Subject: Power factor correction for our pump motors

Hello,

We run irrigation and drainage pumps on 480 V, 60 Hz, three-phase supplies, and the utility now charges us for poor power factor. We need a fixed capacitor unit to mount beside each motor and be switched by the motor's own starter. We expect to take 2,000 a year.

Each unit must supply at least 25 kvar, and never more than the 32 kvar that the motor draws at no load. It must clear its own faults on supplies of up to 200 kA, and fall to 50 V or less within 60 s of switching off. Bare live parts need 9.5 mm through air and 12.7 mm over surfaces, to earth and between phases.

The units stand outdoors in driving rain, at up to 40 °C in the shade. Some hang on steel frames with two columns of three M10 bolts, the columns 320 mm apart and the bolts at 101.6 mm pitch. Others stand on plinths, with columns also 320 mm apart and three M10 bolts at 84 mm pitch. Supply comes in 3/4 inch conduit from the right as you face the unit, with copper conductors of 10 to 6 AWG. We have 420 mm of height and 300 mm out from the frame. Please stay under 14 kg, because one fitter holds the unit while another starts the bolts.

Units travel by truck over rough tracks, so allow for 15 g shocks. People will lean on the top; take 200 N in the middle.

Our electricians must see from the front, without opening anything, which phase has lost its protection. They must be able to replace a failed capacitor on site without disturbing the supply wires, and one failure should not cost us all the correction.

We are aiming for a purchase price of about 400 dollars.

Regards,
Purchasing, pump stations

The designer's answer:

## What the supply and the site ask for

I aim at 27.5 kvar, inside the 25 to 32 kvar window with room for capacitor tolerance on both sides. Line current is 27,500 / (1.732 × 480) = 33 A. The peak left on a capacitor at switch-off is 480 × 1.414 = 679 V, and it must reach 50 V in 60 s.

The mechanical cases are a 15 g shock on the cans, 200 N on the lid and the weight on the frame bolts. A 1.1 kg can at 15 g pushes with 1.1 × 9.81 × 15 = 162 N, taken as 160 N.

## Three cans, and where they fit

| Choice | Alternative | Why it loses |
|---|---|---|
| Three capacitors: 10, 10 and 7.5 kvar | One 27.5 kvar can | One failure takes all the correction; with three, at least 17.5 kvar stays if the failed can disconnects itself |
| Cans in a triangle | Three in a row across | At 22 mm air gaps the cans take 277 mm, and side rails and clearance another 62 mm: 339 mm; bolts 320 apart leave about 300 mm |
| Cans in a triangle | Three in a file, front to back | 277 + 3 (walls) + 20 (wall gap) + 8.5 (bezel) = 308.5 mm, over the 300 mm limit |
| Fuses on the rear wall, the lowest one level with the can tops | Fuses wholly above them | Terminals at 249.5, 13 free, 150 of fuse gear and 14 to the top make about 427 mm, over 420 |
| 1.5 mm sheet | 2 mm sheet | About 0.67 m² of sheet gains 2.6 kg: 14.8 kg, over 14 |
| Painted mild steel | Stainless box | Dearer sheet; paint serves outdoors and helps the price |
| Fuses | Circuit breaker for 200 kA | Dearer, and the motor's starter already does the switching |

The triangle leaves 22 mm between neighbouring cans for air. The 7.5 kvar can is 20 mm shorter and stands at the back, nearest the fuses. The body comes out at 284 × 226 mm.

## Fault, discharge and signal

Three 63 A, 200 kA fuses carry the 33 A at about half their rating. Each can has 470 kΩ across each of its three legs. Together, 157 kΩ × 105.6 µF = 16.5 s, and 16.5 × ln(679/50) = 43 s. Because the resistors are soldered to the cans, a large can unplugged from the rest still discharges itself in 47 s.

A neon lamp lies across each fuse. A sound fuse shorts it out. With one fuse blown, the lamp sees about 480 × 0.866 = 416 V and lights. The lamps snap into the front wall behind a clear, gasketed window, so their holes need no seals of their own.

The lamp's supply-side lead has no fuse ahead of it. It is sleeved and pressed into a groove in the fuse block's barrier.

## Keeping 480 V away from the box

The fuses lie flat, one above another at 50.5 mm pitch, with their supply lugs facing the conduit wall 63 mm away. The load terminals are 39 mm wide, which leaves 11.5 mm between phases. The fuse tags stand 38 mm off the wall, so the live end caps clear the mounting studs' tips by 12.2 mm.

Lugs and load terminals have their own screws as well as the fuse post. They stay in place when a fuse is out, and neither turns as a nut is tightened.

The knockout is centred 189 mm up. Its upper edge, at 203 mm, lies below the lowest live part at 205.5 mm.

## Holding the cans, and letting them out

Each can screws by its M12 stud into a raised base on the floor. A retainer with rubber grommets steadies it 138 mm above its foot. In a 160 N side shock the retainer takes 160 × 100/138 = 116 N and the base 44 N.

Once its three push-on connectors are pulled, a can is unscrewed and lifted straight up. The small can passes the fuses with 10 mm to spare. Its leads are slack, so a failing can's cover can rise and break its internal connection.

## A box that sheds rain and heat

Cans and resistors lose about 11 W, and fuses and leads an estimated 7 W more. About 0.45 m² of painted steel at 8 W/m²K gives 18/(0.45 × 8) = 5 K of rise, so these losses alone call for no vents.

The lid is a pan with a 16 mm skirt over the walls. Its foam gasket is squeezed from 4 to 2.6 mm. Condensate leaves through slits at the floor's corners, and the feet hold the floor 4 mm off the plinth.

Brackets on the sides stand the body 20 mm off the frame. This leaves room for the earth screw's tip, which projects 14.5 mm.

## Pieces, materials and processes

At 2,000 a year I fold the sheet parts on general tooling and keep dedicated tools for small repeated or moulded pieces.

| Piece | Material | Process and what it asks |
|---|---|---|
| Walls, sides, rails, cell base | Steel DC01, 1.5 mm | Punch, fold, spot weld, powder coat; one bend radius, 18 mm weld flanges, masked threads |
| Lid | Steel DC01 | Laser, fold, weld corners, powder coat |
| Cell retainer | Galvanised steel DX51D | Laser and fold; no paint |
| Lacing bar | Mild steel S235 | Thread, bend, zinc plate |
| Fuse block (3) | BMC | Compression mould over brass inserts; draft, cored pedestals |
| Terminal lug (3), earth lug | Aluminium 6101-T6 | Extrude, saw, drill, tap, tin; one shared section |
| Load terminal (3) | Brass C260 | Stamp and fold, tin |
| Window, bezel | PC V0 | Injection mould; even 1.5 mm walls, 1° draft |
| Gaskets | Foam | Steel-rule die |
| Tags; labels | Phenolic laminate; polyester film | Rout; die cut |

Capacitors, fuses, lamps, resistors, grommets, studs, nuts and screws are bought to catalogue sizes.

## Building it from the back wall forwards

1. Press the studs into the rear wall; weld nuts and earth bosses to their panels.
2. Spot weld base, rails, front wall and sides to the rear wall. Half-sheared pegs locate the main panels; the base needs a jig. Powder coat.
3. Lay in the retainer with its grommets and lacing bar, screw in the cans, then fasten the retainer.
4. Fit lamps, window seal, window and bezel.
5. Fit the earth lug, the fuse blocks with their load terminals, and the supply lugs.
6. Connect and tie the leads, fit the fuses, and test.
7. Add tags and labels, plug in the lid's earth lead and screw the lid on.

## Checked against the brief

- **25 to 32 kvar:** met at nominal capacitance; 3 × 480² × 377 × 105.6 µF = 27.5 kvar. The limits allow capacitance 9% low to 16% high, wider than the usual −5 to +10%.
- **200 kA supply:** met for faults beyond the fuses, which are rated 200 kA. A fault at the supply lugs or on a lamp's supply-side lead is left to the supply's own protection. For the lugs, the buyer must confirm that it clears 200 kA; this is still open. For the leads that isn't enough: each must get a small 600 V, 200 kA fuse at its lug, which takes room there and leaves the lamp dark if it blows. The model below doesn't have these fuses yet, and it can't be released without them.
- **50 V in 60 s:** met at nominal values, 43 s for the unit and 47 s for a large can on its own. That leaves 27% for capacitance and resistance above nominal.
- **9.5 and 12.7 mm spacings:** air gaps met, least 11.5 mm between phases and 12.2 mm to earth. Surface paths to be tested on the wired unit.
- **Driving rain:** to be tested.
- **40 °C:** to be tested. The 5 K estimate leaves out sun on the box. At about 1,000 W/m² it can put up to 67 W on the lid alone, against 18 W of losses. The cans' temperature in sun must be worked out against their rating before release; if it is too high, the box needs a sunshade.
- **Frame and plinth bolts:** met; 11.2 mm holes at 101.6 and 84 mm pitch, columns 320 mm apart.
- **Conduit and conductors:** met for size; a 28 mm knockout on the right, 6.5 mm lug bores. The US code sizes capacitor wires for 135% of 33 A, or 45 A. At 40 °C, 8 AWG with 75 °C insulation carries 50 × 0.88 = 44 A, so the phases need 8 AWG with 90 °C insulation, or 6 AWG. 10 AWG is too thin for them, and the buyer must be asked to replace it where it is used.
- **420 mm high, 300 mm out:** 368 and 254.5 mm as modelled. Whether the fuses still to be added fit in the 52 and 45.5 mm left must be checked.
- **14 kg:** 12.2 kg by calculation, without those fuses. They, their holders and any growth of the box have 1.8 kg left, still to be worked out.
- **15 g in transport:** to be tested.
- **200 N on the lid:** to be tested. The highest live part is 21 mm below it, so it may dip 11 mm and still keep the 9.5 mm. The brackets' bending at the top bolts needs the same test.
- **Lost phase seen from the front:** met for the line fuses by one lamp each, L1 to L3 from left to right, while the supply is on. Visibility in direct sun is to be tested.
- **Capacitor replaced on site, supply wires left alone:** met. It needs a square-drive strap wrench from above, because one with a handle has no room to swing.
- **One failure leaves some correction:** met for a failed can that disconnects itself, with at least 17.5 kvar left. A blown line fuse affects all three cans. Not met for a can that shorts without disconnecting itself: it may blow two, and then no correction is left. Each can must get its own fuses before release, small enough to blow ahead of the line fuses and with their own signals at the front; they add cost and need room. The model below doesn't have these fuses or their signals yet.
- **400 dollars:** not costed; all parts, with the fuses still to be added, must be priced before release. Mild steel, general sheet tooling, fuses and catalogue cans serve it.

Not settled yet: there is no isolator and no lock, so the supply must be opened elsewhere and five minutes allowed before the lid comes off. Because a starter can close again unasked, this must be done at an isolator ahead of it, padlocked open; a pump without one needs it fitted before the unit is connected. The buyer has yet to say which pumps have one.

design.py (build123d, millimetres) builds the pieces and their assembly, and ends with product, the parts list, where each made piece names the folder of its shop programs. Its other words: bodies: what moves as one, the first standing still; joins: how the copies of a body hold; joints: a tree, each at 0 in the pose drawn; after: joints that move first; holds_by: the pair that keeps a setting, or hand, or load; order: each copy with the way it comes from, and how far; show: about six seconds of the product at work; comes_out: pulls right out; yearly: how many are made in a year; spec: the ratings, loads, sizes and flows of such a product; tools: tool points with their payload; harnesses: wires and cables with their ends, holds and runs, cut to length. Part 1 of 2:

FILE: design.py
"""Fixed power factor correction capacitor: 27.5 kvar, 480 V, 60 Hz, three-phase, fused, rainproof."""
from math import sqrt

from build123d import *


# Box; the rear wall faces -y
WIDTH, DEPTH, HEIGHT = 284, 226, 368
T, BEND_R = 1.5, 1.2  # 16 gauge steel
BEND_OUT = BEND_R + T
INNER_W, INNER_D = WIDTH - 2 * T, DEPTH - 2 * T
FLOOR_Z = 4
LAP, LAP_SPAN = 18, 186  # spot-weld flanges, and their length on floor and rails
TOP_LAP, TOP_LAP_L = 9, 16  # the walls' flanges are cut back beside the lid's nuts
PEG_D, PEG_H, PEG_HOLE = 5, 0.9, 5.3  # half-shears locate the panels for welding
SIDE_PEG_IN, SIDE_PEG_Z = 8.5, 25
RAIL_PEG_X, RAIL_PEG_Z = 126.5, 155
SIDE_PEGS = [(SIDE_PEG_Z, s * (DEPTH / 2 - SIDE_PEG_IN)) for s in (-1, 1)]
RAIL_PEGS = [(RAIL_PEG_Z, s * RAIL_PEG_X) for s in (-1, 1)]
SCREW_D, SCREW_HOLE, SCREW_L, SCREW_PITCH = 5, 6, 10, 0.8  # M5
NUT_HOLE, WELD_NUT_D, WELD_NUT_H, SPIGOT_L, SPIGOT_PLAY = 7, 10, 4, 1, 0.2  # round M5 weld nut, centred by its spigot
FLANGE_AF, FLANGE_H, FLANGE_D, FLANGE_T = 8, 5, 11.8, 1  # serrated M5 heads and nuts
M6_NUT = (10, 6, 14.2)  # DIN 6923: flats, height, flange
KNOCKOUT_D, KNOCKOUT_Y, KNOCKOUT_Z = 28, -74, 189  # 3/4 in conduit, before the lugs and below all live parts
KNOCKOUT_H, KNOCKOUT_TAB, KNOCKOUT_CUT = 1.2, 3, 0.05

# Wall brackets and feet, for 3/8 in or M10 bolts
EAR_W, EAR_R, BOLT_HOLE, BOLT_SPAN = 34, 4, 11.2, 320
BRACKET_L, BRACKET_Z, BRACKET_OFF, BRACKET_PITCH = 234, 183, 20, 101.6
FOOT_L, FOOT_PITCH = 200, 84

# Lid: a shallow folded pan with welded corners
LID_W, LID_D, LID_H, LID_SEAM = 289, 232, 16, 0.15
LID_SCREW_Y, LID_SCREW_Z = 94, 358.5
LID_HOLE_UP = 0.4  # the gasket lifts the lid until its holes bear under the screws
LID_HOLE_Z = LID_SCREW_Z + LID_HOLE_UP - HEIGHT
SIDE_HOLES = [(LID_SCREW_Z, s * LID_SCREW_Y) for s in (-1, 1)]
PAN_D, PAN_H, PAN_R, SLOT_W, SLOT_H = 9.5, 3, 2, 1.2, 1.3  # ISO 1580 M5
GASKET_T, GASKET_SET, GASKET_W, GASKET_PLAY = 4, 2.6, 10, 0.4  # foam, free and squeezed
WALL_TOP = HEIGHT - T - GASKET_SET

# Blown-fuse lamps under their window
LAMP_Z, LAMP_PITCH, LAMP_RIM_D, LAMP_RIM_H, LENS_D, LENS_H = 302, 22.5, 15.5, 2, 12, 2.5
LAMP_HOLE, LAMP_D, LAMP_L, LAMP_GRIP, BARB_D, BARB_L = 12.7, 12.4, 28, 1.8, 13.5, 5  # 1/2 in snap-in lamp
BEZEL_W, BEZEL_H, BEZEL_R, BEZEL_DEEP = 84, 36, 5, 8.5
WINDOW_W, WINDOW_H, WINDOW_R, WINDOW_PLAY = 68, 22, 2.5, 0.2
SHELL, SHELL_R, DRAFT = 1.5, 2, 1  # moulded wall
RIM_W, RIM_H = 70, 27  # the window's flange and its seal
SEAL_T, SEAL_SET, SEAL_W = 3, 2, 3.5
WINDOW_DEEP = BEZEL_DEEP - SEAL_SET
BOSS_X, BOSS_D, PILOT_D, PILOT_L, BOSS_HOLE = 38.3, 6, 2.55, 7, 3.6
FORMER_D, FORMER_L, FORMER_PITCH, FORMER_HEAD = 3, 8, 1.34, (5.3, 2)  # thread-forming screw for plastics
NYLON_BORE, NYLON_D, NYLON_T = 3.2, 7, 0.5  # these washers shut the two holes outside the window's seal

# Tags and labels
TAG_W, TAG_H, TAG_T, TAG_BEVEL, TAG_ZS = 80, 26, 1.5, 1, (337, 270.5)
LABEL_W, LABEL_T, RATING_H, RATING_R, WARNING_H, WARNING_R = 91, 0.2, 58, 3, 71, 0.5
RATING_Z, WARNING_X, WARNING_Y = 183, 11.5, -13.5

# Die-cut pieces: width, height, corner radius, thickness, band
LID_GASKET = (LID_W - 2 * T - GASKET_PLAY, LID_D - 2 * T - GASKET_PLAY, BEND_R, GASKET_T, GASKET_W)
WINDOW_SEAL = (RIM_W, RIM_H, WINDOW_R, SEAL_T, SEAL_W)
RATING_LABEL = (LABEL_W, RATING_H, RATING_R, LABEL_T)
WARNING_LABEL = (LABEL_W, WARNING_H, WARNING_R, LABEL_T)

# Fuses on moulded blocks; each block sits on two M6 clinch studs
STUD_XS, FUSE_Z, FUSE_PITCH = (17, -77), 275.5, 50.5
FUSE_ZS = [FUSE_Z + i * FUSE_PITCH for i in (1, 0, -1)]
STUDS = [(x, z) for z in FUSE_ZS for x in STUD_XS]
STUD_D, STUD_L, STUD_HEAD_D, STUD_PROUD = 6, 15, 8.2, 0.2
FUSE_X, FUSE_CENTRES, FUSE_UP = 5, 94, 38
BLOCK_START, BLOCK_END, BLOCK_W, BLOCK_T, BLOCK_R, BLOCK_HOLE = -64, 93, 42, 5, 2, 6.6
PEDESTALS, PEDESTAL_WALL, CORE_H, KEY_PLAY = ((BLOCK_START, -33), (33, 72)), 5, 23, 0.3
BARRIER_END, BARRIER_Y, BARRIER_T, BARRIER_H, GROOVE_W, GROOVE_H = 46, 23.75, 8.5, 44, 3.4, 5.5
FIX_D, FIX_HOLE, FIX_X, FIX_HEAD, LUG_SCREW_L, COMB_SCREW_L = 4, 4.5, 15, (8, 3.1), 12, 8  # the terminals' own screws, ISO 7045 M4
INSERT_AF, INSERT_L, INSERT_DEEP, INSERT_NECK_D, INSERT_NECK_L = 6, 9, 8, 5, 2
FUSE_D, FUSE_L, FUSE_CAP_L, FUSE_TUBE_D = 27, 58, 12, 26
FUSE_OVER, FUSE_TAG_W, FUSE_TAG_T, FUSE_HOLE = 112, 19, 2, 9
WASHER_D, WASHER_T = 18, 2  # DIN 6796 M8, tightened to 12 N m and drawn flat
POST_D, POST_AF, POST_HEAD_H, POST_NUT_H, LINE_BOLT_L, LOAD_BOLT_L = 8, 13, 5.3, 6.8, 20, 16  # stud M8 at each end of a fuse: ISO 4017 and ISO 4032

# Terminals: lug M8, whose set screw clamps the installer's conductor of 10 to 6 AWG; quick-connect blades 6.3 x 0.8
LUG_HOLE, LUG_W, LUG_TAIL, TONGUE_T, LUG_STEP, LUG_END, LUG_H, LUG_R = 8.4, 22, 9, 4, 23, 35, 20, 1
LUG_BORE, LUG_BORE_Z, SET_D, SET_L = 6.5, 7.5, 6, 16
SET_TAP_Z, SET_DRILL, SET_DRILL_Z, SET_TRAVEL = 5.5, 5, 4, 5.75  # the thread runs on past the bore's middle
SET_X = (LUG_STEP + LUG_END) / 2
BLADE_W, BLADE_T, BLADE_L, BLADE_TIP, DETENT_D, DETENT_BACK = 6.3, 0.8, 8, 1, 1.8, 4.5  # IEC 61210
COMB_W, COMB_REACH, COMB_H, COMB_R, BLADE_PITCH, BLADES = 39, 15, 5, 1, 9.5, 4
COMB_FIX_X, COMB_FIX_Y = 14, 3.6  # a screw behind each outer blade takes the pull of a receptacle
COMB_FIXES = [(s * COMB_FIX_X, COMB_FIX_Y) for s in (1, -1)]
EARTH_X, EARTH_Z, EARTH_L, EARTH_POINT_L, EARTH_TIP_D = 90, 340.5, 25, 4, 1.5
EARTH_HOLE, EARTH_BOSS_D, EARTH_BOSS_H, EARTH_FIX_L = 5.5, 13, 5, 8  # a second, short screw keeps the earth lug from turning
BOND_FOOT_D, BOND_FOOT_H, RING_T = 11, 1.5, 0.8  # bonding stud, and the tongue of a ring terminal
BOND_Y, BOND_Z, LID_TAB_X, LID_TAB_Y, LID_TAB_W, LID_TAB_H = -70, 320, 80, 85, 8, 5

# Cells, screwed into their base and steadied by the retainer: can 76.9, terminals 31.7 apart, stud M12
CAN_D, CAN_RIM_D, CAN_RIM_H, TALL_H, SHORT_H = 76.9, 79, 4, 200, 180
CAN_STUD_D, CAN_STUD_L, CAN_HOLE, CAN_NUT_D, CAN_NUT_H = 12, 16, 15, 21, 10
LOCK_D, LOCK_T = 20.5, 1  # a toothed washer, captive on the stud, locks and earths each can
POLE_PITCH, POLE_ANGLES, BUSH_D, BUSH_H, PAD_D, PAD_H = 31.7, (30, 150, 270), 15, 11, 11, 3
POLE_R = POLE_PITCH / sqrt(3)
RESISTOR_D, RESISTOR_L, RESISTOR_SPAN, RESISTOR_UP, LEAD_D, LEAD_HOLE = 5, 14, 24, 4, 0.8, 1
CELL_X, CELL_Y, CELL_STAGGER = 70, 25, 35  # 22 between the cans
BASE_L, BASE_W, BASE_H = 210, 104, 21
RAIL_Z, RAIL_TAB_W, RAIL_TAB_H, RAIL_SCREW_Y = 165, 15, 18, 40
RETAINER_W, RETAINER_D, RETAINER_HOLE, LIP_H, LIP_L = 268, 170, 7, 12, 230
GROMMET_BORE, GROMMET_HOLE, GROMMET_D, GROMMET_LIP = 77.5, 83, 90, 2  # a can slides and turns in it
BAR_D, BAR_SPAN, BAR_H, BAR_R, BAR_TAIL, BAR_THREAD, BAR_HOLE = 6, 70, 110, 12, 9, 20, 6.6  # lacing bar
RAIL_HOLES = [(0, k * RAIL_SCREW_Y) for k in (-1, 1)]
RETAINER_HOLES = [(s * RAIL_PEG_X, y - CELL_Y) for s in (1, -1) for _, y in RAIL_HOLES]
BAR_SEAT = Pos(CELL_X / 2, 0) * Rot(0, 0, 135)  # between two cans, clear of their way up
BAR_FEET = [BAR_SEAT * Pos(s * BAR_SPAN / 2, 0) for s in (-1, 1)]
CELLS = [(-CELL_X, CELL_STAGGER, TALL_H), (CELL_X, CELL_STAGGER, TALL_H), (0, -CELL_STAGGER, SHORT_H)]

X, Y, Z = Vector(1, 0, 0), Vector(0, 1, 0), Vector(0, 0, 1)
UP = (Align.CENTER, Align.CENTER, Align.MIN)
DOWN = (Align.CENTER, Align.CENTER, Align.MAX)


def flange(corner, out, up, height, span, t=T, r=BEND_R):
    """A square bend and its leg: the sheet runs along out to the outer corner, and turns toward up."""
    with BuildPart() as part:
        with BuildSketch(Plane(corner, out, out.cross(up))):
            with Locations((-r - t, r + t)):
                Circle(r + t)
                Circle(r, mode=Mode.SUBTRACT)
                Rectangle(r + t, r + t, align=(Align.MIN, Align.MAX), mode=Mode.INTERSECT)
            with Locations((0, r + t)):
                Rectangle(t, height - r - t, align=(Align.MAX, Align.MIN))
        extrude(amount=span / 2, both=True)
    return part.part


def web(x0, x1, width, y=0):
    with Locations(((x0 + x1) / 2, y)):
        Box(x1 - x0, width, T, align=UP)


def half_shear(d=PEG_D, h=PEG_H):
    Cylinder(d / 2, T + h, align=UP)
    Cylinder(d / 2, h, align=UP, mode=Mode.SUBTRACT)


def drafted(w, h, r, z0, z1, top_r=0):
    """A rounded block that narrows upward by the mould's draft."""
    with BuildPart() as part:
        with BuildSketch(Plane.XY.offset(z0)):
            RectangleRounded(w, h, r)
        extrude(amount=z1 - z0, taper=DRAFT)
        if top_r:
            fillet(part.edges().group_by(Axis.Z)[-1], top_r)
    return part.part


def hexagon(af, z0, z1, taper=0):
    with BuildPart() as part:
        with BuildSketch(Plane.XY.offset(z0)):
            RegularPolygon(af / 2, 6, major_radius=False)
        extrude(amount=z1 - z0, taper=taper)
    return part.part


# The panels lie on their outer face: x runs up the box, y across it, z inward.
def wall(bottom):
    start = FLOOR_Z + BEND_OUT
    with BuildPart() as part:
        web(bottom, WALL_TOP, INNER_W - 2 * BEND_OUT)
        for s in (-1, 1):
            add(flange(((start + WALL_TOP) / 2, s * INNER_W / 2, 0), Y * s, Z, LAP, WALL_TOP - start))
        with Locations((WALL_TOP, 0, TOP_LAP)):
            Box(2 * TOP_LAP_L, WIDTH, LAP, align=UP, mode=Mode.SUBTRACT)
        with Locations(Location((SIDE_PEG_Z, 0, SIDE_PEG_IN), (90, 0, 0))):
            Hole(PEG_HOLE / 2)
        with Locations(*RAIL_PEGS):
            half_shear()
    return part.part


def make_rear_wall():
    # Rear wall and floor are one blank; a U with the front wall would strike the brake's ram
    flat_w = INNER_W - 2 * BEND_OUT
    with BuildPart() as part:
        add(wall(FLOOR_Z + BEND_OUT))
        add(flange((FLOOR_Z, 0, 0), -X, Z, DEPTH - T - BEND_OUT, flat_w))
        add(flange((FLOOR_Z, 0, DEPTH - T), Z, X, LAP, flat_w))
        for s in (-1, 1):  # the floor drains at the ends of these flanges
            add(flange((FLOOR_Z, s * INNER_W / 2, DEPTH / 2), Y * s, X, LAP, LAP_SPAN))
        with Locations(*[(z, x) for x, z in STUDS]):
            Hole(STUD_D / 2)
        with Locations((EARTH_Z, EARTH_X)):
            Hole(EARTH_HOLE / 2)
    return part.part


def make_front_wall():
    with BuildPart() as part:
        add(wall(FLOOR_Z))
        with Locations((LAMP_Z, 0)):
            with GridLocations(0, LAMP_PITCH, 1, 3):
                Hole(LAMP_HOLE / 2)
            with GridLocations(0, 2 * BOSS_X, 1, 2):
                Hole(BOSS_HOLE / 2)
    return part.part


def make_right_side():
    bolt_z = (WIDTH - BOLT_SPAN) / 2
    bracket_y = -DEPTH / 2 - BRACKET_OFF
    neck = BRACKET_OFF - BEND_OUT
    with BuildPart() as part:
        web(FLOOR_Z, WALL_TOP, DEPTH)
        web(BEND_OUT, FLOOR_Z, FOOT_L)
        web(BRACKET_Z - BRACKET_L / 2, BRACKET_Z + BRACKET_L / 2, neck, -(DEPTH + neck) / 2)
        add(flange((0, 0, T), -X, -Z, EAR_W, FOOT_L))
        add(flange((BRACKET_Z, bracket_y, T), -Y, -Z, EAR_W, BRACKET_L))
        fillet(part.edges().group_by(Axis.Z)[0].group_by(SortBy.LENGTH)[0], EAR_R)
        with Locations(Plane((0, 0, bolt_z), Y, X)), GridLocations(FOOT_PITCH, 0, 3, 1):
            Hole(BOLT_HOLE / 2, T)
        with Locations(Plane((BRACKET_Z, bracket_y, bolt_z), X, Y)), GridLocations(BRACKET_PITCH, 0, 3, 1):
            Hole(BOLT_HOLE / 2, T)
        with Locations(*SIDE_PEGS):
            half_shear()
        with Locations(*SIDE_HOLES):
            Hole(NUT_HOLE / 2)
    return part.part


def make_left_side():
    with BuildPart() as part:
        add(make_right_side().mirror(Plane.XZ))
        with Locations((KNOCKOUT_Z, -KNOCKOUT_Y)):
            half_shear(KNOCKOUT_D, KNOCKOUT_H)
        with BuildSketch(), Locations((KNOCKOUT_Z, -KNOCKOUT_Y)):  # the slug is cut through but for two tabs
            Circle(KNOCKOUT_D / 2 + KNOCKOUT_CUT)
            Circle(KNOCKOUT_D / 2, mode=Mode.SUBTRACT)
            Rectangle(KNOCKOUT_TAB, 2 * KNOCKOUT_D, mode=Mode.SUBTRACT)
        extrude(amount=T, mode=Mode.SUBTRACT)
    return part.part


def make_rail():
    """Lies on its top face, the origin between the locating holes."""
    edge = INNER_W / 2 - RAIL_PEG_X
    with BuildPart() as part:
        web(-RAIL_TAB_W / 2, RAIL_TAB_W / 2, INNER_D - 2 * BEND_OUT)
        web(0, edge - BEND_OUT, LAP_SPAN)
        add(flange((edge, 0, 0), X, Z, LAP, LAP_SPAN))
        for s in (-1, 1):
            add(flange((0, s * INNER_D / 2, 0), Y * s, Z, RAIL_TAB_H, RAIL_TAB_W))
        with Locations(Location((0, 0, RAIL_Z - RAIL_PEG_Z), (90, 0, 0))):
            Hole(PEG_HOLE / 2)
        with Locations(*RAIL_HOLES):
            Hole(NUT_HOLE / 2)
    return part.part


def make_cell_base():
    """A hat section on the floor, with a weld nut under each can."""
    with BuildPart() as part:
        Box(BASE_L, BASE_W - 2 * BEND_OUT, T, align=UP)
        for s in (-1, 1):
            add(flange((0, s * BASE_W / 2, T), Y * s, -Z, BASE_H - BEND_OUT, BASE_L))
            add(flange((0, s * (BASE_W / 2 - T), T - BASE_H), -Z, Y * s, LAP, BASE_L))
        with Locations(*[(x, y) for x, y, _ in CELLS]):
            Hole(CAN_HOLE / 2)
    return part.part


def make_cell_retainer():
    """Lies across the rails; its wide screw holes let it centre on the cans, which are free to swell upward."""
    with BuildPart() as part:
        Box(RETAINER_W, RETAINER_D - 2 * BEND_OUT, T, align=UP)
        for s in (-1, 1):
            add(flange((0, s * RETAINER_D / 2, T), Y * s, -Z, LIP_H, LIP_L))
        with Locations(*[(x, y) for x, y, _ in CELLS]):
            Hole(GROMMET_HOLE / 2)
        with Locations(*RETAINER_HOLES):
            Hole(RETAINER_HOLE / 2)
        with Locations(*BAR_FEET):
            Hole(BAR_HOLE / 2)
    return part.part


def hoop(d, span, foot, top, r):
    with BuildPart() as part:
        with BuildLine(Plane.XZ):
            FilletPolyline((-span / 2, foot), (-span / 2, top), (span / 2, top), (span / 2, foot), radius=r)
        with BuildSketch(Plane.XY.offset(foot)), Locations((-span / 2, 0)):
            Circle(d / 2)
        sweep()
    return part.part


def make_lacing_bar():
    return hoop(BAR_D, BAR_SPAN, -BAR_TAIL, BAR_H, BAR_R)


def make_lid():
    """The skirts meet corner to corner; the dressed welds that fill the corners are left out"""
    with BuildPart() as part:
        Box(LID_W - 2 * BEND_OUT, LID_D - 2 * BEND_OUT, T, align=DOWN)
        for out, across, along in ((X, LID_W, LID_D), (-X, LID_W, LID_D), (Y, LID_D, LID_W), (-Y, LID_D, LID_W)):
            add(flange(out * across / 2, out, -Z, LID_H, along - 2 * BEND_OUT))
            with Locations(Plane(out * across / 2 - Z * (LID_H + BEND_OUT) / 2, Z, out)):
                Box(LID_H - BEND_OUT, along - 2 * (T + LID_SEAM), T, align=DOWN)
        with Locations(Plane((0, 0, LID_HOLE_Z), Y, X)), GridLocations(2 * LID_SCREW_Y, 0, 2, 1):
            Hole(SCREW_HOLE / 2)
    return part.part


def die_cut(w, h, r, t, band=0):
    with BuildPart() as part:
        with BuildSketch():
            RectangleRounded(w, h, r)
            if band:
                RectangleRounded(w - 2 * band, h - 2 * band, r, mode=Mode.SUBTRACT)
        extrude(amount=t)
    return part.part


def make_lid_gasket():
    return die_cut(*LID_GASKET)


def make_window_seal():
    return die_cut(*WINDOW_SEAL)


def make_rating_label():
    return die_cut(*RATING_LABEL)


def make_warning_label():
    return die_cut(*WARNING_LABEL)


def make_tag_plate():
    with BuildPart() as part:
        Box(TAG_W, TAG_H, TAG_T, align=UP)
        chamfer(part.edges().group_by(Axis.Z)[-1], TAG_BEVEL)
    return part.part


def window_form():
    with BuildPart() as part:
        add(drafted(RIM_W, RIM_H, WINDOW_R, 0, SHELL))
        add(drafted(WINDOW_W, WINDOW_H, WINDOW_R, 0, WINDOW_DEEP, SHELL_R))
    return part.part


def make_window():
    with BuildPart() as part:
        add(window_form())
        add(drafted(WINDOW_W - 2 * SHELL, WINDOW_H - 2 * SHELL, WINDOW_R - SHELL, 0, WINDOW_DEEP - SHELL, SHELL_R - SHELL), mode=Mode.SUBTRACT)
    return part.part


def bezel_form():
    return drafted(BEZEL_W, BEZEL_H, BEZEL_R, 0, BEZEL_DEEP, SHELL_R)


def make_bezel():
    """Its skirt and bosses seat on the wall; its inner lip presses the window's flange onto the seal."""
    ceiling = BEZEL_DEEP - SHELL
    opening = (WINDOW_W + 2 * WINDOW_PLAY, WINDOW_H + 2 * WINDOW_PLAY, WINDOW_R + WINDOW_PLAY)
    with BuildPart() as part:
        add(bezel_form())
        add(drafted(BEZEL_W - 2 * SHELL, BEZEL_H - 2 * SHELL, BEZEL_R - SHELL, 0, ceiling, SHELL_R - SHELL), mode=Mode.SUBTRACT)
        with BuildSketch(Plane.XY.offset(ceiling)):
            RectangleRounded(*opening)
            offset(amount=SHELL)
        extrude(amount=SEAL_SET + SHELL - ceiling, taper=DRAFT)
        with BuildSketch(Plane.XY.offset(ceiling)), GridLocations(2 * BOSS_X, 0, 2, 1):
            Circle(BOSS_D / 2)
        extrude(amount=-ceiling, taper=DRAFT)
        add(drafted(*opening, SEAL_SET, BEZEL_DEEP), mode=Mode.SUBTRACT)
        with GridLocations(2 * BOSS_X, 0, 2, 1):
            Hole(PILOT_D / 2, PILOT_L)
    return part.part


def insert_form():
    with BuildPart() as part:
        Cylinder(INSERT_NECK_D / 2, INSERT_L, align=UP)
        add(hexagon(INSERT_AF, 0, (INSERT_L - INSERT_NECK_L) / 2))
        add(hexagon(INSERT_AF, (INSERT_L + INSERT_NECK_L) / 2, INSERT_L))
    return part.part


def make_insert():
    with BuildPart() as part:
        add(insert_form())
        Hole(FIX_D / 2, INSERT_DEEP)
    return part.part


# The fuse block lies on its back: x runs along the fuse toward the supply, y up the wall.
LUG_SEAT = Pos(FUSE_CENTRES / 2, 0, FUSE_UP - TONGUE_T)
COMB_SEAT = Pos(-FUSE_CENTRES / 2, 0, FUSE_UP - BLADE_T) * Rot(0, 0, 90)
INSERT_SEATS = [LUG_SEAT * Location((FIX_X, 0, 0), (180, 0, 0)), *[COMB_SEAT * Location((x, y, 0), (180, 0, 90)) for x, y in COMB_FIXES]]
BLADE_ROOTS = [Pos((i - (BLADES - 1) / 2) * BLADE_PITCH, COMB_REACH - BLADE_T / 2, COMB_H) * Rot(0, 0, 90) for i in range(BLADES)]


def rib(x0, x1, width, z0, z1, y=0):
    return Pos((x0 + x1) / 2, y) * drafted(x1 - x0, width, min(BLOCK_R, width / 3), z0, z1)


def make_fuse_block():
    """Each terminal is screwed down over a captive bolt head, so neither turns; the phase barrier's crest holds a lamp lead."""
    pocket, head = insert_form(), hexagon(POST_AF + KEY_PLAY, 0, -POST_HEAD_H - KEY_PLAY, DRAFT)
    deck = FUSE_UP - BLADE_T
    with BuildPart() as part:
        add(rib(BLOCK_START, BLOCK_END, BLOCK_W, 0, BLOCK_T))
        for x0, x1 in PEDESTALS:
            add(rib(x0, x1, BLOCK_W, 0, deck))
            add(rib(x0 + PEDESTAL_WALL, x1 - PEDESTAL_WALL, BLOCK_W - 2 * PEDESTAL_WALL, 0, CORE_H), mode=Mode.SUBTRACT)
        add(rib(BLOCK_START, BARRIER_END, BARRIER_T, 0, BARRIER_H, BARRIER_Y))
        add(rib(-BLOCK_END, BLOCK_END, GROOVE_W, BARRIER_H, BARRIER_H - GROOVE_H, BARRIER_Y), mode=Mode.SUBTRACT)
        add(rib(0, BLOCK_END, LUG_W + 2 * KEY_PLAY, deck, FUSE_UP - TONGUE_T), mode=Mode.SUBTRACT)
        with Locations(LUG_SEAT, COMB_SEAT):
            add(head, mode=Mode.SUBTRACT)
        with Locations(*INSERT_SEATS):
            add(pocket, mode=Mode.SUBTRACT)
        with Locations(*[(FUSE_X - x, 0) for x in STUD_XS]):
            Hole(BLOCK_HOLE / 2)
    return part.part


def lug_section():
    with BuildSketch() as section:
        Polygon((-LUG_TAIL, 0), (LUG_END, 0), (LUG_END, LUG_H), (LUG_STEP, LUG_H), (LUG_STEP, TONGUE_T), (-LUG_TAIL, TONGUE_T), align=None)
        fillet(section.vertices(), LUG_R)
    return section.sketch


def make_lug(hole, fix_hole):
    with BuildPart() as part:
        with BuildSketch(Plane.XZ):
            add(lug_section())
        extrude(amount=LUG_W / 2, both=True)
        Hole(hole / 2)
        with Locations((FIX_X, 0)):
            Hole(fix_hole / 2)
        with Locations(Plane((LUG_END, 0, LUG_BORE_Z), Y, X)):
            Hole(LUG_BORE / 2, LUG_END - LUG_STEP + LUG_R)
        with Locations((SET_X, 0, LUG_H)):
            CounterBoreHole(SET_DRILL / 2, SET_D / 2, LUG_H - SET_TAP_Z, LUG_H - SET_DRILL_Z)
    return part.part


def blade_form():
    with BuildPart() as part:
        with BuildSketch(Plane.YZ) as outline:
            Rectangle(BLADE_W, BLADE_L, align=(Align.CENTER, Align.MIN))
            chamfer(outline.vertices().group_by(Axis.Y)[-1], BLADE_TIP)
            with Locations((0, BLADE_L - DETENT_BACK)):
                Circle(DETENT_D / 2, mode=Mode.SUBTRACT)
        extrude(amount=BLADE_T / 2, both=True)
    return part.part


def make_load_terminal():
    """Three blades feed the cells, the fourth the lamp; they point to the front, and the receptacles latch in their holes."""
    blade = blade_form()
    with BuildPart() as part:
        with BuildSketch() as foot:
            with Locations((0, -LUG_TAIL)):
                Rectangle(COMB_W, LUG_TAIL + COMB_REACH - 2 * BLADE_T, align=(Align.CENTER, Align.MIN))
            fillet(foot.vertices().group_by(Axis.Y)[0], COMB_R)
        extrude(amount=BLADE_T)
        add(flange((0, COMB_REACH, 0), Y, Z, COMB_H, COMB_W, BLADE_T, BLADE_T))
        with Locations(*BLADE_ROOTS):
            add(blade)
        Hole(LUG_HOLE / 2)
        with Locations(*COMB_FIXES):
            Hole(FIX_HOLE / 2)
    return part.part


# Bought parts
RESISTOR_SEATS = [Rot(0, 0, a) * Pos(-POLE_R / 2, 0, BUSH_H) * Rot(0, 0, 90) for a in POLE_ANGLES]


def make_cell(height):
    """Three windings in delta in an earthed can; each pole is a blade on an insulating bushing."""
    blade = Pos(0, 0, BUSH_H + PAD_H) * blade_form()
    with BuildPart() as part:
        Cylinder(CAN_D / 2, height, align=UP)
        fillet(part.edges().sort_by(Axis.Z)[0], CAN_RIM_H)
        Cylinder(CAN_STUD_D / 2, CAN_STUD_L, align=DOWN)
        with Locations((0, 0, height)):
            Cylinder(CAN_RIM_D / 2, CAN_RIM_H, align=DOWN)
            with PolarLocations(POLE_R, 3, POLE_ANGLES[0]):
                Cylinder(BUSH_D / 2, BUSH_H, align=UP)
                Cylinder(PAD_D / 2, BUSH_H + PAD_H, align=UP)
                add(blade)
            with Locations(*RESISTOR_SEATS), GridLocations(RESISTOR_SPAN, 0, 2, 1):
                Cylinder(LEAD_HOLE / 2, PAD_H, align=UP, mode=Mode.SUBTRACT)
    return part.part


def make_resistor():
    top = PAD_H + RESISTOR_UP
    with BuildPart() as part:
        add(hoop(LEAD_D, RESISTOR_SPAN, 0, top, 2 * LEAD_D))
        with Locations((0, 0, top)):
            Cylinder(RESISTOR_D / 2, RESISTOR_L, rotation=(0, 90, 0))
    return part.part


def make_fuse():
    with BuildPart() as part:
        Box(FUSE_OVER, FUSE_TAG_W, FUSE_TAG_T)
        Cylinder(FUSE_TUBE_D / 2, FUSE_L, rotation=(0, 90, 0))
        with GridLocations(FUSE_L - FUSE_CAP_L, 0, 2, 1):
            Cylinder(FUSE_D / 2, FUSE_CAP_L, rotation=(0, 90, 0))
        with GridLocations(FUSE_CENTRES, 0, 2, 1):
            Hole(FUSE_HOLE / 2)
    return part.part


def make_lamp():
    with BuildPart() as part:
        Cylinder(LAMP_RIM_D / 2, LAMP_RIM_H, align=UP)
        fillet(part.edges().sort_by(Axis.Z)[-1], LAMP_RIM_H / 2)
        Cylinder(LAMP_D / 2, LAMP_L, align=DOWN)
        with Locations((0, 0, -LAMP_GRIP)):
            Cone(LAMP_D / 2, BARB_D / 2, BARB_L, align=DOWN)
    return part.part


def make_lamp_lens():
    with BuildPart() as part:
        Cylinder(LENS_D / 2, LENS_H, align=UP)
        fillet(part.edges().sort_by(Axis.Z)[-1], LENS_H / 2)
    return part.part


def make_stud():
    """Of the head, only what stands out of the sheet is drawn; its ribs and groove lie in the sheet"""
    with BuildPart() as part:
        Cylinder(STUD_D / 2, STUD_L, align=UP)
        Cylinder(STUD_HEAD_D / 2, STUD_PROUD, align=DOWN)
    return part.part


def make_grommet():
    with BuildPart() as part:
        Cylinder(GROMMET_HOLE / 2, T)
        with Locations(*[(0, 0, s * (T + GROMMET_LIP) / 2) for s in (-1, 1)]):
            Cylinder(GROMMET_D / 2, GROMMET_LIP)
        Hole(GROMMET_BORE / 2)
    return part.part


def make_lid_screw():
    with BuildPart() as part:
        Cylinder(PAN_D / 2, PAN_H, align=UP)
        fillet(part.edges().sort_by(Axis.Z)[-1], PAN_R)
        Cylinder(SCREW_D / 2, SCREW_L, align=DOWN)
        with Locations((0, 0, PAN_H)):
            Box(PAN_D, SLOT_W, SLOT_H, align=DOWN, mode=Mode.SUBTRACT)
    return part.part


def make_pan_screw(d, length, head_d, head_h, cross_w=0.6):
    with BuildPart() as part:
        Cylinder(head_d / 2, head_h, align=UP)
        fillet(part.edges().sort_by(Axis.Z)[-1], head_h / 2)
        Cylinder(d / 2, length, align=DOWN)
        with Locations((0, 0, head_h)), PolarLocations(0, 2, 0, 180):
            Box(d, cross_w, head_h / 2, align=DOWN, mode=Mode.SUBTRACT)
    return part.part


def make_flange_screw(length):
    with BuildPart() as part:
        add(make_bolt(SCREW_D, length, FLANGE_AF, FLANGE_H))
        Cylinder(FLANGE_D / 2, FLANGE_T, align=UP)
    return part.part


def make_flange_nut(d, af, height, flange_d):
    with BuildPart() as part:
        add(hexagon(af, 0, height))
        Cylinder(flange_d / 2, FLANGE_T, align=UP)
        Hole(d / 2)
    return part.part


def make_weld_nut(d, outside, height, hole):
    with BuildPart() as part:
        Cylinder(outside / 2, height, align=DOWN)
        Cylinder((hole - SPIGOT_PLAY) / 2, SPIGOT_L, align=UP)
        Hole(d / 2)
    return part.part


LID_BLADE = Plane((LID_TAB_W / 2, 0, LID_TAB_H - BLADE_T / 2), Z, X).location


def make_bond_tab():
    with BuildPart() as part:
        Box(LID_TAB_W, LID_TAB_W, LID_TAB_H, align=UP)
        with Locations((-BLADE_T, 0, BLADE_T)):
            Box(LID_TAB_W, LID_TAB_W, LID_TAB_H, align=UP, mode=Mode.SUBTRACT)
        add(LID_BLADE * blade_form())
    return part.part


def make_bond_stud():
    with BuildPart() as part:
        Cylinder(BOND_FOOT_D / 2, BOND_FOOT_H, align=DOWN)
        Cylinder(SCREW_D / 2, SCREW_L, align=UP)
    return part.part


def make_earth_screw():
    with BuildPart() as part:
        add(make_flange_screw(EARTH_L - EARTH_POINT_L))
        with Locations((0, 0, -EARTH_L)):
            Cone(EARTH_TIP_D / 2, SCREW_D / 2, EARTH_POINT_L, align=UP)
    return part.part


def make_set_screw(key=3, edge=0.6):
    with BuildPart() as part:
        Cylinder(SET_D / 2, SET_L, align=DOWN)
        chamfer(part.edges().sort_by(Axis.Z)[0], edge)
        add(hexagon(key, -key, 0), mode=Mode.SUBTRACT)
    return part.part


def make_bolt(d, length, af, head_h):
    with BuildPart() as part:
        add(hexagon(af, 0, head_h))
        Cylinder(d / 2, length, align=DOWN)
    return part.part


def make_fuse_nut():
    with BuildPart() as part:
        add(hexagon(POST_AF, 0, POST_NUT_H))
        Hole(POST_D / 2)
    return part.part


def make_washer(bore, d, t):
    with BuildPart() as part:
        Cylinder(d / 2, t, align=UP)
        Hole(bore / 2)
    return part.part


# Places in the product
def forward(x, y, z):
    """A place whose z axis points to the front."""
    return Location((x, y, z), (-90, 0, 0))

FLIP = Rot(180, 0, 0)
BLOCKS = [Plane((FUSE_X, -INNER_D / 2, z), -X, Y).location for z in FUSE_ZS]
LUGS = [block * LUG_SEAT for block in BLOCKS]
COMBS = [block * COMB_SEAT for block in BLOCKS]
FUSE_TAGS = [block * Pos(s * FUSE_CENTRES / 2, 0, FUSE_UP + FUSE_TAG_T) for block in BLOCKS for s in (1, -1)]
EARTH_LUG = forward(EARTH_X, EARTH_BOSS_H - INNER_D / 2, EARTH_Z) * Rot(0, 0, 90)
SET_SCREWS = [lug * Pos(SET_X, 0, LUG_BORE_Z + LUG_BORE / 2 + SET_L) for lug in [*LUGS, EARTH_LUG]]
LAMPS = [forward(i * LAMP_PITCH, DEPTH / 2, LAMP_Z) for i in (1, 0, -1)]
BASE, RETAINER = Pos(0, CELL_Y, FLOOR_Z + BASE_H), Pos(0, CELL_Y, RAIL_Z)
CANS = [BASE * Pos(x, y, T + LOCK_T) for x, y, _ in CELLS]
CAN_TOPS = [can * Pos(0, 0, h) for can, (_, _, h) in zip(CANS, CELLS)]
RAIL_SCREWS = [RETAINER * Pos(x, y, T) for x, y in RETAINER_HOLES]
LID_SCREWS = [Plane((s * LID_W / 2, k * LID_SCREW_Y, LID_SCREW_Z), Z, X * s) for s in (1, -1) for k in (-1, 1)]
WELD_NUTS = [at.offset((INNER_W - LID_W) / 2).location for at in LID_SCREWS] + [at * Pos(0, 0, -2 * T) for at in RAIL_SCREWS]
BOND_STUD = Plane((INNER_W / 2 - BOND_FOOT_H, BOND_Y, BOND_Z), Z, -X).location
LID_TAB = Pos(LID_TAB_X, LID_TAB_Y, HEIGHT - T) * FLIP

if __name__ == "__main__":
    rail, stud, block, insert, fuse = make_rail(), make_stud(), make_fuse_block(), make_insert(), make_fuse()
    lug, set_screw, comb, resistor = make_lug(LUG_HOLE, FIX_HOLE), make_set_screw(), make_load_terminal(), make_resistor()
    lamp, lens, tag, tall_cell, grommet = make_lamp(), make_lamp_lens(), make_tag_plate(), make_cell(TALL_H), make_grommet()
    washer, lock_washer = make_washer(LUG_HOLE, WASHER_D, WASHER_T), make_washer(CAN_STUD_D, LOCK_D, LOCK_T)
    line_bolt, load_bolt = (make_bolt(POST_D, length, POST_AF, POST_HEAD_H) for length in (LINE_BOLT_L, LOAD_BOLT_L))
    lug_screw, comb_screw = (make_pan_screw(FIX_D, length, *FIX_HEAD) for length in (LUG_SCREW_L, COMB_SCREW_L))
    rail_screw, lid_screw, bezel_screw = make_flange_screw(SCREW_L), make_lid_screw(), make_pan_screw(FORMER_D, FORMER_L, *FORMER_HEAD)
    weld_nut, can_nut = make_weld_nut(SCREW_D, WELD_NUT_D, WELD_NUT_H, NUT_HOLE), make_weld_nut(CAN_STUD_D, CAN_NUT_D, CAN_NUT_H, CAN_HOLE)
    fuse_nut, flange_nut = make_fuse_nut(), make_flange_nut(STUD_D, *M6_NUT)
    earth_boss, nylon = make_washer(SCREW_D, EARTH_BOSS_D, EARTH_BOSS_H), make_washer(NYLON_BORE, NYLON_D, NYLON_T)
    assembly = Compound(children=[
        Plane((0, -DEPTH / 2, 0), Z, Y).location * make_rear_wall(),  # Rear wall-1
        Plane((0, DEPTH / 2, 0), Z, -Y).location * make_front_wall(),  # Front wall-1
        Plane((WIDTH / 2, 0, 0), Z, -X).location * make_right_side(),  # Right side-1
        Plane((-WIDTH / 2, 0, 0), Z, X).location * make_left_side(),  # Left side-1
        *[Plane((s * RAIL_PEG_X, 0, RAIL_Z), X * s, -Z).location * rail for s in (1, -1)],  # Rail
        *[forward(x, -DEPTH / 2, z) * stud for x, z in STUDS],  # Stud
        BASE * make_cell_base(),  # Cell base-1
        RETAINER * make_cell_retainer(),  # Cell retainer-1
        *[RETAINER * Pos(x, y, T / 2) * grommet for x, y, _ in CELLS],  # Grommet
        RETAINER * BAR_SEAT * make_lacing_bar(),  # Lacing bar-1
        *[at * rail_screw for at in RAIL_SCREWS],  # Retainer screw
        *[at * weld_nut for at in WELD_NUTS],  # Weld nut
        *[at * tall_cell for at in CANS[:2]],  # Large capacitor
        CANS[2] * make_cell(SHORT_H),  # Small capacitor-1
        *[at * Pos(0, 0, -LOCK_T) * lock_washer for at in CANS],  # Lock washer
        *[at * Pos(0, 0, -LOCK_T - T) * can_nut for at in CANS],  # Can nut
        *[top * seat * resistor for top in CAN_TOPS for seat in RESISTOR_SEATS],  # Discharge resistor
        *[at * block for at in BLOCKS],  # Fuse block
        *[at * seat * insert for at in BLOCKS for seat in INSERT_SEATS],  # Insert
        *[forward(x, BLOCK_T - INNER_D / 2, z) * flange_nut for x, z in STUDS],  # Flange nut
        *[RETAINER * foot * side * flange_nut for side in (Pos(0, 0, T), FLIP) for foot in BAR_FEET],  # Flange nut
        *[at * FLIP * line_bolt for at in LUGS],  # Line bolt
        *[at * FLIP * load_bolt for at in COMBS],  # Load bolt
        *[at * lug for at in LUGS],  # Terminal lug
        *[at * set_screw for at in SET_SCREWS],  # Set screw
        *[at * comb for at in COMBS],  # Load terminal
        *[at * Pos(FIX_X, 0, TONGUE_T + RING_T) * lug_screw for at in LUGS],  # Lug screw
        *[at * Pos(x, y, BLADE_T) * comb_screw for at in COMBS for x, y in COMB_FIXES],  # Terminal screw
        *[at * Pos(0, 0, FUSE_UP + FUSE_TAG_T / 2) * fuse for at in BLOCKS],  # Fuse
        *[at * washer for at in FUSE_TAGS],  # Conical washer
        *[at * Pos(0, 0, WASHER_T) * fuse_nut for at in FUSE_TAGS],  # Fuse nut
        *[EARTH_LUG * Pos(x, 0, -EARTH_BOSS_H) * earth_boss for x in (0, FIX_X)],  # Earth boss
        EARTH_LUG * make_lug(EARTH_HOLE, EARTH_HOLE),  # Earth lug-1
        EARTH_LUG * Pos(0, 0, TONGUE_T) * make_earth_screw(),  # Earth screw-1
        EARTH_LUG * Pos(FIX_X, 0, TONGUE_T) * make_flange_screw(EARTH_FIX_L),  # Short earth screw-1
        BOND_STUD * make_bond_stud(),  # Bonding stud-1
        BOND_STUD * Pos(0, 0, RING_T) * make_flange_nut(SCREW_D, FLANGE_AF, FLANGE_H, FLANGE_D),  # Bonding nut-1
        LID_TAB * make_bond_tab(),  # Bonding tab-1
        *[at * lamp for at in LAMPS],  # Lamp
        *[at * Pos(0, 0, LAMP_RIM_H) * lens for at in LAMPS],  # Lamp lens
        LAMPS[1] * make_window_seal(),  # Window seal-1
        LAMPS[1] * Pos(0, 0, SEAL_SET) * make_window(),  # Window-1
        LAMPS[1] * make_bezel(),  # Bezel-1
        *[LAMPS[1] * Pos(x, 0, -T - NYLON_T) * nylon for x in (-BOSS_X, BOSS_X)],  # Sealing washer
        *[LAMPS[1] * Location((x, 0, -T - NYLON_T), (180, 0, 0)) * bezel_screw for x in (-BOSS_X, BOSS_X)],  # Bezel screw
        *[forward(0, DEPTH / 2, z) * tag for z in TAG_ZS],  # Tag plate
        forward(0, DEPTH / 2, RATING_Z) * make_rating_label(),  # Rating label-1
        Pos(0, 0, HEIGHT) * make_lid(),  # Lid-1
        Pos(0, 0, HEIGHT - T - GASKET_T) * make_lid_gasket(),  # Lid gasket-1
        Pos(WARNING_X, WARNING_Y, HEIGHT) * make_warning_label(),  # Warning label-1
        *[at.location * lid_screw for at in LID_SCREWS],  # Lid screw
    ])


def copies(name, count):
    return [f"{name}-{i + 1}" for i in range(count)]


def made(folder, material, finish, **more):
    return {"folder": folder, "material": material, "finish": finish, **more}


def thread(male, d, pitch, z0, z1, x=0, y=0):
    return {"male": male, "d": d, "pitch": pitch, "from": [x, y, z0], "to": [x, y, z1]}


def stainless_m5(name, male, end):
    return {"bought": f"{name} A2", "material": "stainless steel 304", "finish": "stainless steel", "threads": [thread(male, SCREW_D, SCREW_PITCH, 0, end)]}


def put(names, way, travel):
    return {"put": names, "from": way, "travel": travel}


def capacitor(kvar, microfarads, grams):
    # Only the can is aluminium: its bushings are plastic and its poles tinned brass
    return {"bought": f"three-phase power capacitor {kvar} kvar 480 V 60 Hz, 3 x {microfarads} uF, loss {kvar / 4:.1f} W, with pressure interrupter",
            "finish": "aluminium", "grams": grams, "threads": [thread(True, CAN_STUD_D, 1.75, 0, -CAN_STUD_L)]}


GREY = "#777e7d paint"
NEON = "snap-in neon indicator lamp 480 V 0.5 W, red, with resistor and leads"
CAPACITORS = ["Large capacitor-1", "Large capacitor-2", "Small capacitor-1"]
SIDES, WALLS = ["Right side-1", "Left side-1"], ["Rear wall-1", "Front wall-1"]
NUTTED = {panel: copies("Weld nut", 8)[2 * i:2 * i + 2] for i, panel in enumerate(SIDES + copies("Rail", 2))}
NUTTED |= {"Rear wall-1": copies("Earth boss", 2), "Cell base-1": copies("Can nut", 3)}
UNSCREWED = {f"lid screw {i + 1}": 360 * (SCREW_L + 2) / SCREW_PITCH for i in range(4)}
LID_LIFT = 120

# The installer brings three phases and earth through the knockout to the four lugs
# Wiring, by phase from the top fuse down: lug, fuse, load terminal, one pole of each cell; a lamp lies across each fuse
PHASES, PHASE_COLOURS = ("L1", "L2", "L3"), ("brown", "orange", "yellow")
CELL_BLADES, LAMP_BLADE, CELL_AMPS = (2, 1, 0), 3, (12, 12, 9)
TIE_PITCH, TIE_UP, FAN_L, LAMP_LEAD_PITCH = 40, (12, 9.5), 20, 4
GROOVE_HOLDS = (BARRIER_END - 6, BLOCK_START + 12)
# Free lengths: from the blades and the barrier to the lacing bar, and from there to the cells and lamps
BLADE_LEADS = ((60, 65, 75, 85), (58, 53, 51, 53), (105, 95, 85, 80))
BARRIER_LEADS, LAMP_LEADS = (110, 85, 95), (55, 60, 75)
CELL_LEADS = ((115, 110, 90), (145, 95, 110), (120, 85, 110))  # slack, so that a can's cover can rise and break the circuit
RING_LEAD, LID_LEAD = 30, 245


def spade(on, root):
    return {"on": on, "by": "spade 6.3", "at": (root * Pos(0, 0, BLADE_L)).position, "out": root.z_axis.direction, "row": root.y_axis.direction}


def hold(at, **how):
    return {"at": at.position, "along": at.x_axis.direction, **how}


def cell_harness():
    """All leads are tied along the lacing bar, away from the supply's side of the box."""
    ends, wires, runs = {}, [], [{"via": ["front tie", TIE_PITCH, "rear tie", FAN_L, "fan"], "cover": "sleeve"}]
    holds = {name: hold(RETAINER * BAR_SEAT * Pos(s * TIE_PITCH / 2, 0, BAR_H + up), tie="Lacing bar-1")
             for name, s, up in zip(("rear tie", "front tie"), (-1, 1), TIE_UP)}
    holds["fan"] = hold(RETAINER * BAR_SEAT * Pos(-TIE_PITCH / 2 - FAN_L, 0, BAR_H + TIE_UP[0]))
    for i, phase in enumerate(PHASES):
        blades = [f"{phase} blade {k + 1}" for k in range(BLADES)]
        for blade, root, length in zip(blades, BLADE_ROOTS, BLADE_LEADS[i]):
            ends[blade] = spade(f"Load terminal-{i + 1}", COMBS[i] * root)
            runs.append([blade, length, "fan"])
        for k, tie in enumerate(("front tie", "rear tie", "rear tie")):
            pole = f"{phase} cell {k + 1}"
            ends[pole] = spade(CAPACITORS[k], CAN_TOPS[k] * Rot(0, 0, POLE_ANGLES[i]) * Pos(POLE_R, 0, BUSH_H + PAD_H))
            runs.append([tie, CELL_LEADS[i][k], pole])
            wires.append([f"{phase} fused", f"{blades[CELL_BLADES[k]]}.1", f"{pole}.1", f"AWG12 600 V {PHASE_COLOURS[i]}", CELL_AMPS[k]])
        line, lamp, first, last = (f"{phase} {name}" for name in ("line", "lamp", "groove in", "groove out"))
        ends[line] = {"on": f"Terminal lug-{i + 1}", "by": "ring M4", "at": (LUGS[i] * Pos(FIX_X, 0, TONGUE_T)).position, "out": Z, "row": Y}
        ends[lamp] = {"on": f"Lamp-{i + 1}", "by": "lead", "at": (LAMPS[i] * Pos(0, 0, -LAMP_L)).position, "out": -Y, "row": X, "pitch": LAMP_LEAD_PITCH}
        for name, x in zip((first, last), GROOVE_HOLDS):
            holds[name] = hold(BLOCKS[i] * Pos(x, BARRIER_Y, BARRIER_H - GROOVE_H + GROOVE_W / 2), by=f"Fuse block-{i + 1}")
        tap = [line, RING_LEAD, first, GROOVE_HOLDS[0] - GROOVE_HOLDS[1], last, BARRIER_LEADS[i], "fan"]
        runs += [{"via": via, "cover": "sleeve"} for via in (tap, ["front tie", LAMP_LEADS[i], lamp])]  # the unfused lead is doubly insulated
        wires += [[phase, f"{lamp}.1", f"{line}.1", "AWG18 600 V black", 0.001],
                  [f"{phase} fused", f"{lamp}.2", f"{blades[LAMP_BLADE]}.1", "AWG18 600 V black", 0.001]]
    return {"name": "Cells and lamps", "after": "Terminal lug-1", "ends": ends, "holds": holds, "runs": runs, "wires": wires}


# It unplugs from the raised lid, which can then be put down
LID_EARTH = {"name": "Lid earth", "after": "Fuse nut-1",
             "ends": {"box": {"on": "Bonding stud-1", "by": "ring M5", "at": BOND_STUD.position, "out": Y, "row": -X},
                      "lid": spade("Bonding tab-1", LID_TAB * LID_BLADE)},
             "runs": [["box", LID_LEAD, "lid"]], "wires": [["PE", "box.1", "lid.1", "AWG10 600 V green-yellow"]]}

product = {
    "name": "Power factor correction capacitor unit, 27.5 kvar 480 V",
    "yearly": 2000,
    "pieces": {
        "Rear wall": made("rear_wall", "steel DC01", GREY),
        "Front wall": made("front_wall", "steel DC01", GREY),
        "Right side": made("right_side", "steel DC01", GREY),
        "Left side": made("left_side", "steel DC01", GREY),
        "Rail": made("rail", "steel DC01", GREY),
        "Cell base": made("cell_base", "steel DC01", GREY),
        "Cell retainer": made("cell_retainer", "galvanised steel DX51D", "zinc steel"),
        "Lacing bar": made("lacing_bar", "mild steel S235", "zinc steel",
                           threads=[thread(True, BAR_D, 1, -BAR_TAIL, BAR_THREAD - BAR_TAIL, s * BAR_SPAN / 2) for s in (-1, 1)]),
        "Lid": made("lid", "steel DC01", GREY),
        "Lid gasket": made("lid_gasket", "foam", "black rubber"),  # closed-cell EPDM, drawn at its free thickness
        "Fuse block": made("fuse_block", "BMC", "#8f2a20 plastic"),
        "Terminal lug": made("lug", "aluminium 6101-T6", "tin", threads=[thread(False, SET_D, 1, LUG_H, SET_TAP_Z, SET_X)]),
        "Earth lug": made("earth_lug", "aluminium 6101-T6", "tin", threads=[thread(False, SET_D, 1, LUG_H, SET_TAP_Z, SET_X)]),
        "Load terminal": made("load_terminal", "brass C260", "tin"),
        "Window": made("window", "PC V0", "clear"),
        "Bezel": made("bezel", "PC V0", "#222222 plastic"),
        "Window seal": made("window_seal", "foam", "grey rubber"),  # closed-cell EPDM, drawn at its free thickness
        "Tag plate": made("tag_plate", "phenolic laminate", "black plastic"),
        "Rating label": made("rating_label", "polyester film", "#1d3f94 plastic"),
        "Warning label": made("warning_label", "polyester film", "#b01824 plastic"),
        "Large capacitor": capacitor(10, 38.4, 1100),
        "Small capacitor": capacitor(7.5, 28.8, 900),
        "Discharge resistor": {"bought": "metal oxide resistor 470 kohm 2 W 750 V", "finish": "#6f93b5 paint", "grams": 1},
        "Fuse": {"bought": "bolt-in current-limiting fuse 63 A 600 V 200 kA, tags at 94 centres", "finish": "#ddd8cc plastic", "grams": 130},
        "Lamp": {"bought": NEON, "material": "PA6", "finish": "white plastic", "grams": 6},
        "Lamp lens": {"bought": NEON, "material": "PC", "finish": "#6e1626 plastic", "grams": 1},
        # Only the head takes the box's paint; the thread is masked
        "Stud": {"bought": "self-clinching flush-head stud M6x15", "material": "steel", "finish": GREY, "threads": [thread(True, STUD_D, 1, 2, STUD_L)]},
        "Insert": {"bought": "closed hexagon mould-in insert M4", "material": "brass", "finish": "brass", "threads": [thread(False, FIX_D, 0.7, 0, INSERT_DEEP)]},
        "Flange nut": {"bought": "serrated flange nut DIN 6923 M6", "material": "steel", "finish": "zinc steel", "threads": [thread(False, STUD_D, 1, 0, M6_NUT[1])]},
        "Can nut": {"bought": "round spigot weld nut M12 A2", "material": "stainless steel 304", "finish": "stainless steel",
                    "threads": [thread(False, CAN_STUD_D, 1.75, 0, -CAN_NUT_H)]},
        "Grommet": {"bought": "edge grommet for a hole of 83 in 1.5 sheet", "material": "rubber EPDM", "finish": "black rubber"},
        "Lid screw": stainless_m5("slotted pan head screw with locking patch ISO 1580 M5x10", True, -SCREW_L),
        "Earth screw": stainless_m5("serrated hexagon flange screw with cone point M5x25", True, EARTH_POINT_L - EARTH_L),
        "Short earth screw": stainless_m5("serrated hexagon flange screw M5x8", True, -EARTH_FIX_L),
        "Retainer screw": stainless_m5("serrated hexagon flange screw M5x10", True, -SCREW_L),
        "Weld nut": stainless_m5("round spigot weld nut M5", False, -WELD_NUT_H),
        "Earth boss": stainless_m5("round weld nut M5", False, EARTH_BOSS_H),
        "Bonding stud": stainless_m5("flanged earth weld stud M5x10", True, SCREW_L),
        "Bonding nut": stainless_m5("serrated flange nut DIN 6923 M5", False, FLANGE_H),
        "Bonding tab": {"bought": "weld-on earth tab 6.3 x 0.8 A2", "material": "stainless steel 304", "finish": "stainless steel"},
        "Conical washer": {"bought": "conical washer DIN 6796 M8", "material": "spring steel", "finish": "zinc steel"},
        "Lock washer": {"bought": "captive toothed lock washer M12", "material": "spring steel", "finish": "zinc steel"},
        "Line bolt": {"bought": "ISO4017 M8x20"},
        "Load bolt": {"bought": "ISO4017 M8x16"},
        "Set screw": {"bought": "ISO4026 M6x16", "finish": "zinc steel"},
        "Fuse nut": {"bought": "ISO4032 M8"},
        "Lug screw": {"bought": "ISO7045 M4x12"},
        "Terminal screw": {"bought": "ISO7045 M4x8"},
        "Bezel screw": {"bought": "thread-forming pan head screw for plastics 3x8", "material": "steel", "finish": "zinc steel",
                        "threads": [thread(True, FORMER_D, -FORMER_PITCH, 0, -FORMER_L)]},
        "Sealing washer": {"bought": "NYLON M3"},
    },
    "bodies": {"box": ["Rear wall-1"], "lid": ["Lid-1", "Lid gasket-1", "Warning label-1", "Bonding tab-1"],
               **{name: [copy] for name, copy in zip(UNSCREWED, copies("Lid screw", 4))},
               **{f"set screw {i + 1}": [f"Set screw-{i + 1}"] for i in range(4)}},
    "joins": [
        *[[a, b, "weld"] for a in WALLS for b in SIDES + copies("Rail", 2)],  # spot welds on lapped flanges
        *[[a, b, "weld"] for a, b in [WALLS, *zip(SIDES, copies("Rail", 2))]],  # spot welds on the floor's and the rails' flanges
        ["Cell base-1", "Rear wall-1", "weld"],  # spot welds, in a jig
        *[[name, "Rear wall-1", "press"] for name in copies("Stud", 6)],  # clinched
        *[[nut, panel, "weld"] for panel, nuts in NUTTED.items() for nut in nuts],  # projection welds
        ["Bonding stud-1", "Right side-1", "weld"], ["Bonding tab-1", "Lid-1", "weld"],  # stud welds
        *[[f"Fuse block-{i // 3 + 1}", name, "overmould"] for i, name in enumerate(copies("Insert", 9))],
        *[[name, CAPACITORS[i // 3], "solder"] for i, name in enumerate(copies("Discharge resistor", 9))],
        *[[name, "Front wall-1", "snap"] for name in copies("Lamp", 3)],
        *[[name, "Front wall-1", "glue"] for name in ("Tag plate-1", "Tag plate-2", "Rating label-1", "Window seal-1")],  # self-adhesive
        *[[name, "Lid-1", "glue"] for name in ("Lid gasket-1", "Warning label-1")],  # self-adhesive
    ],
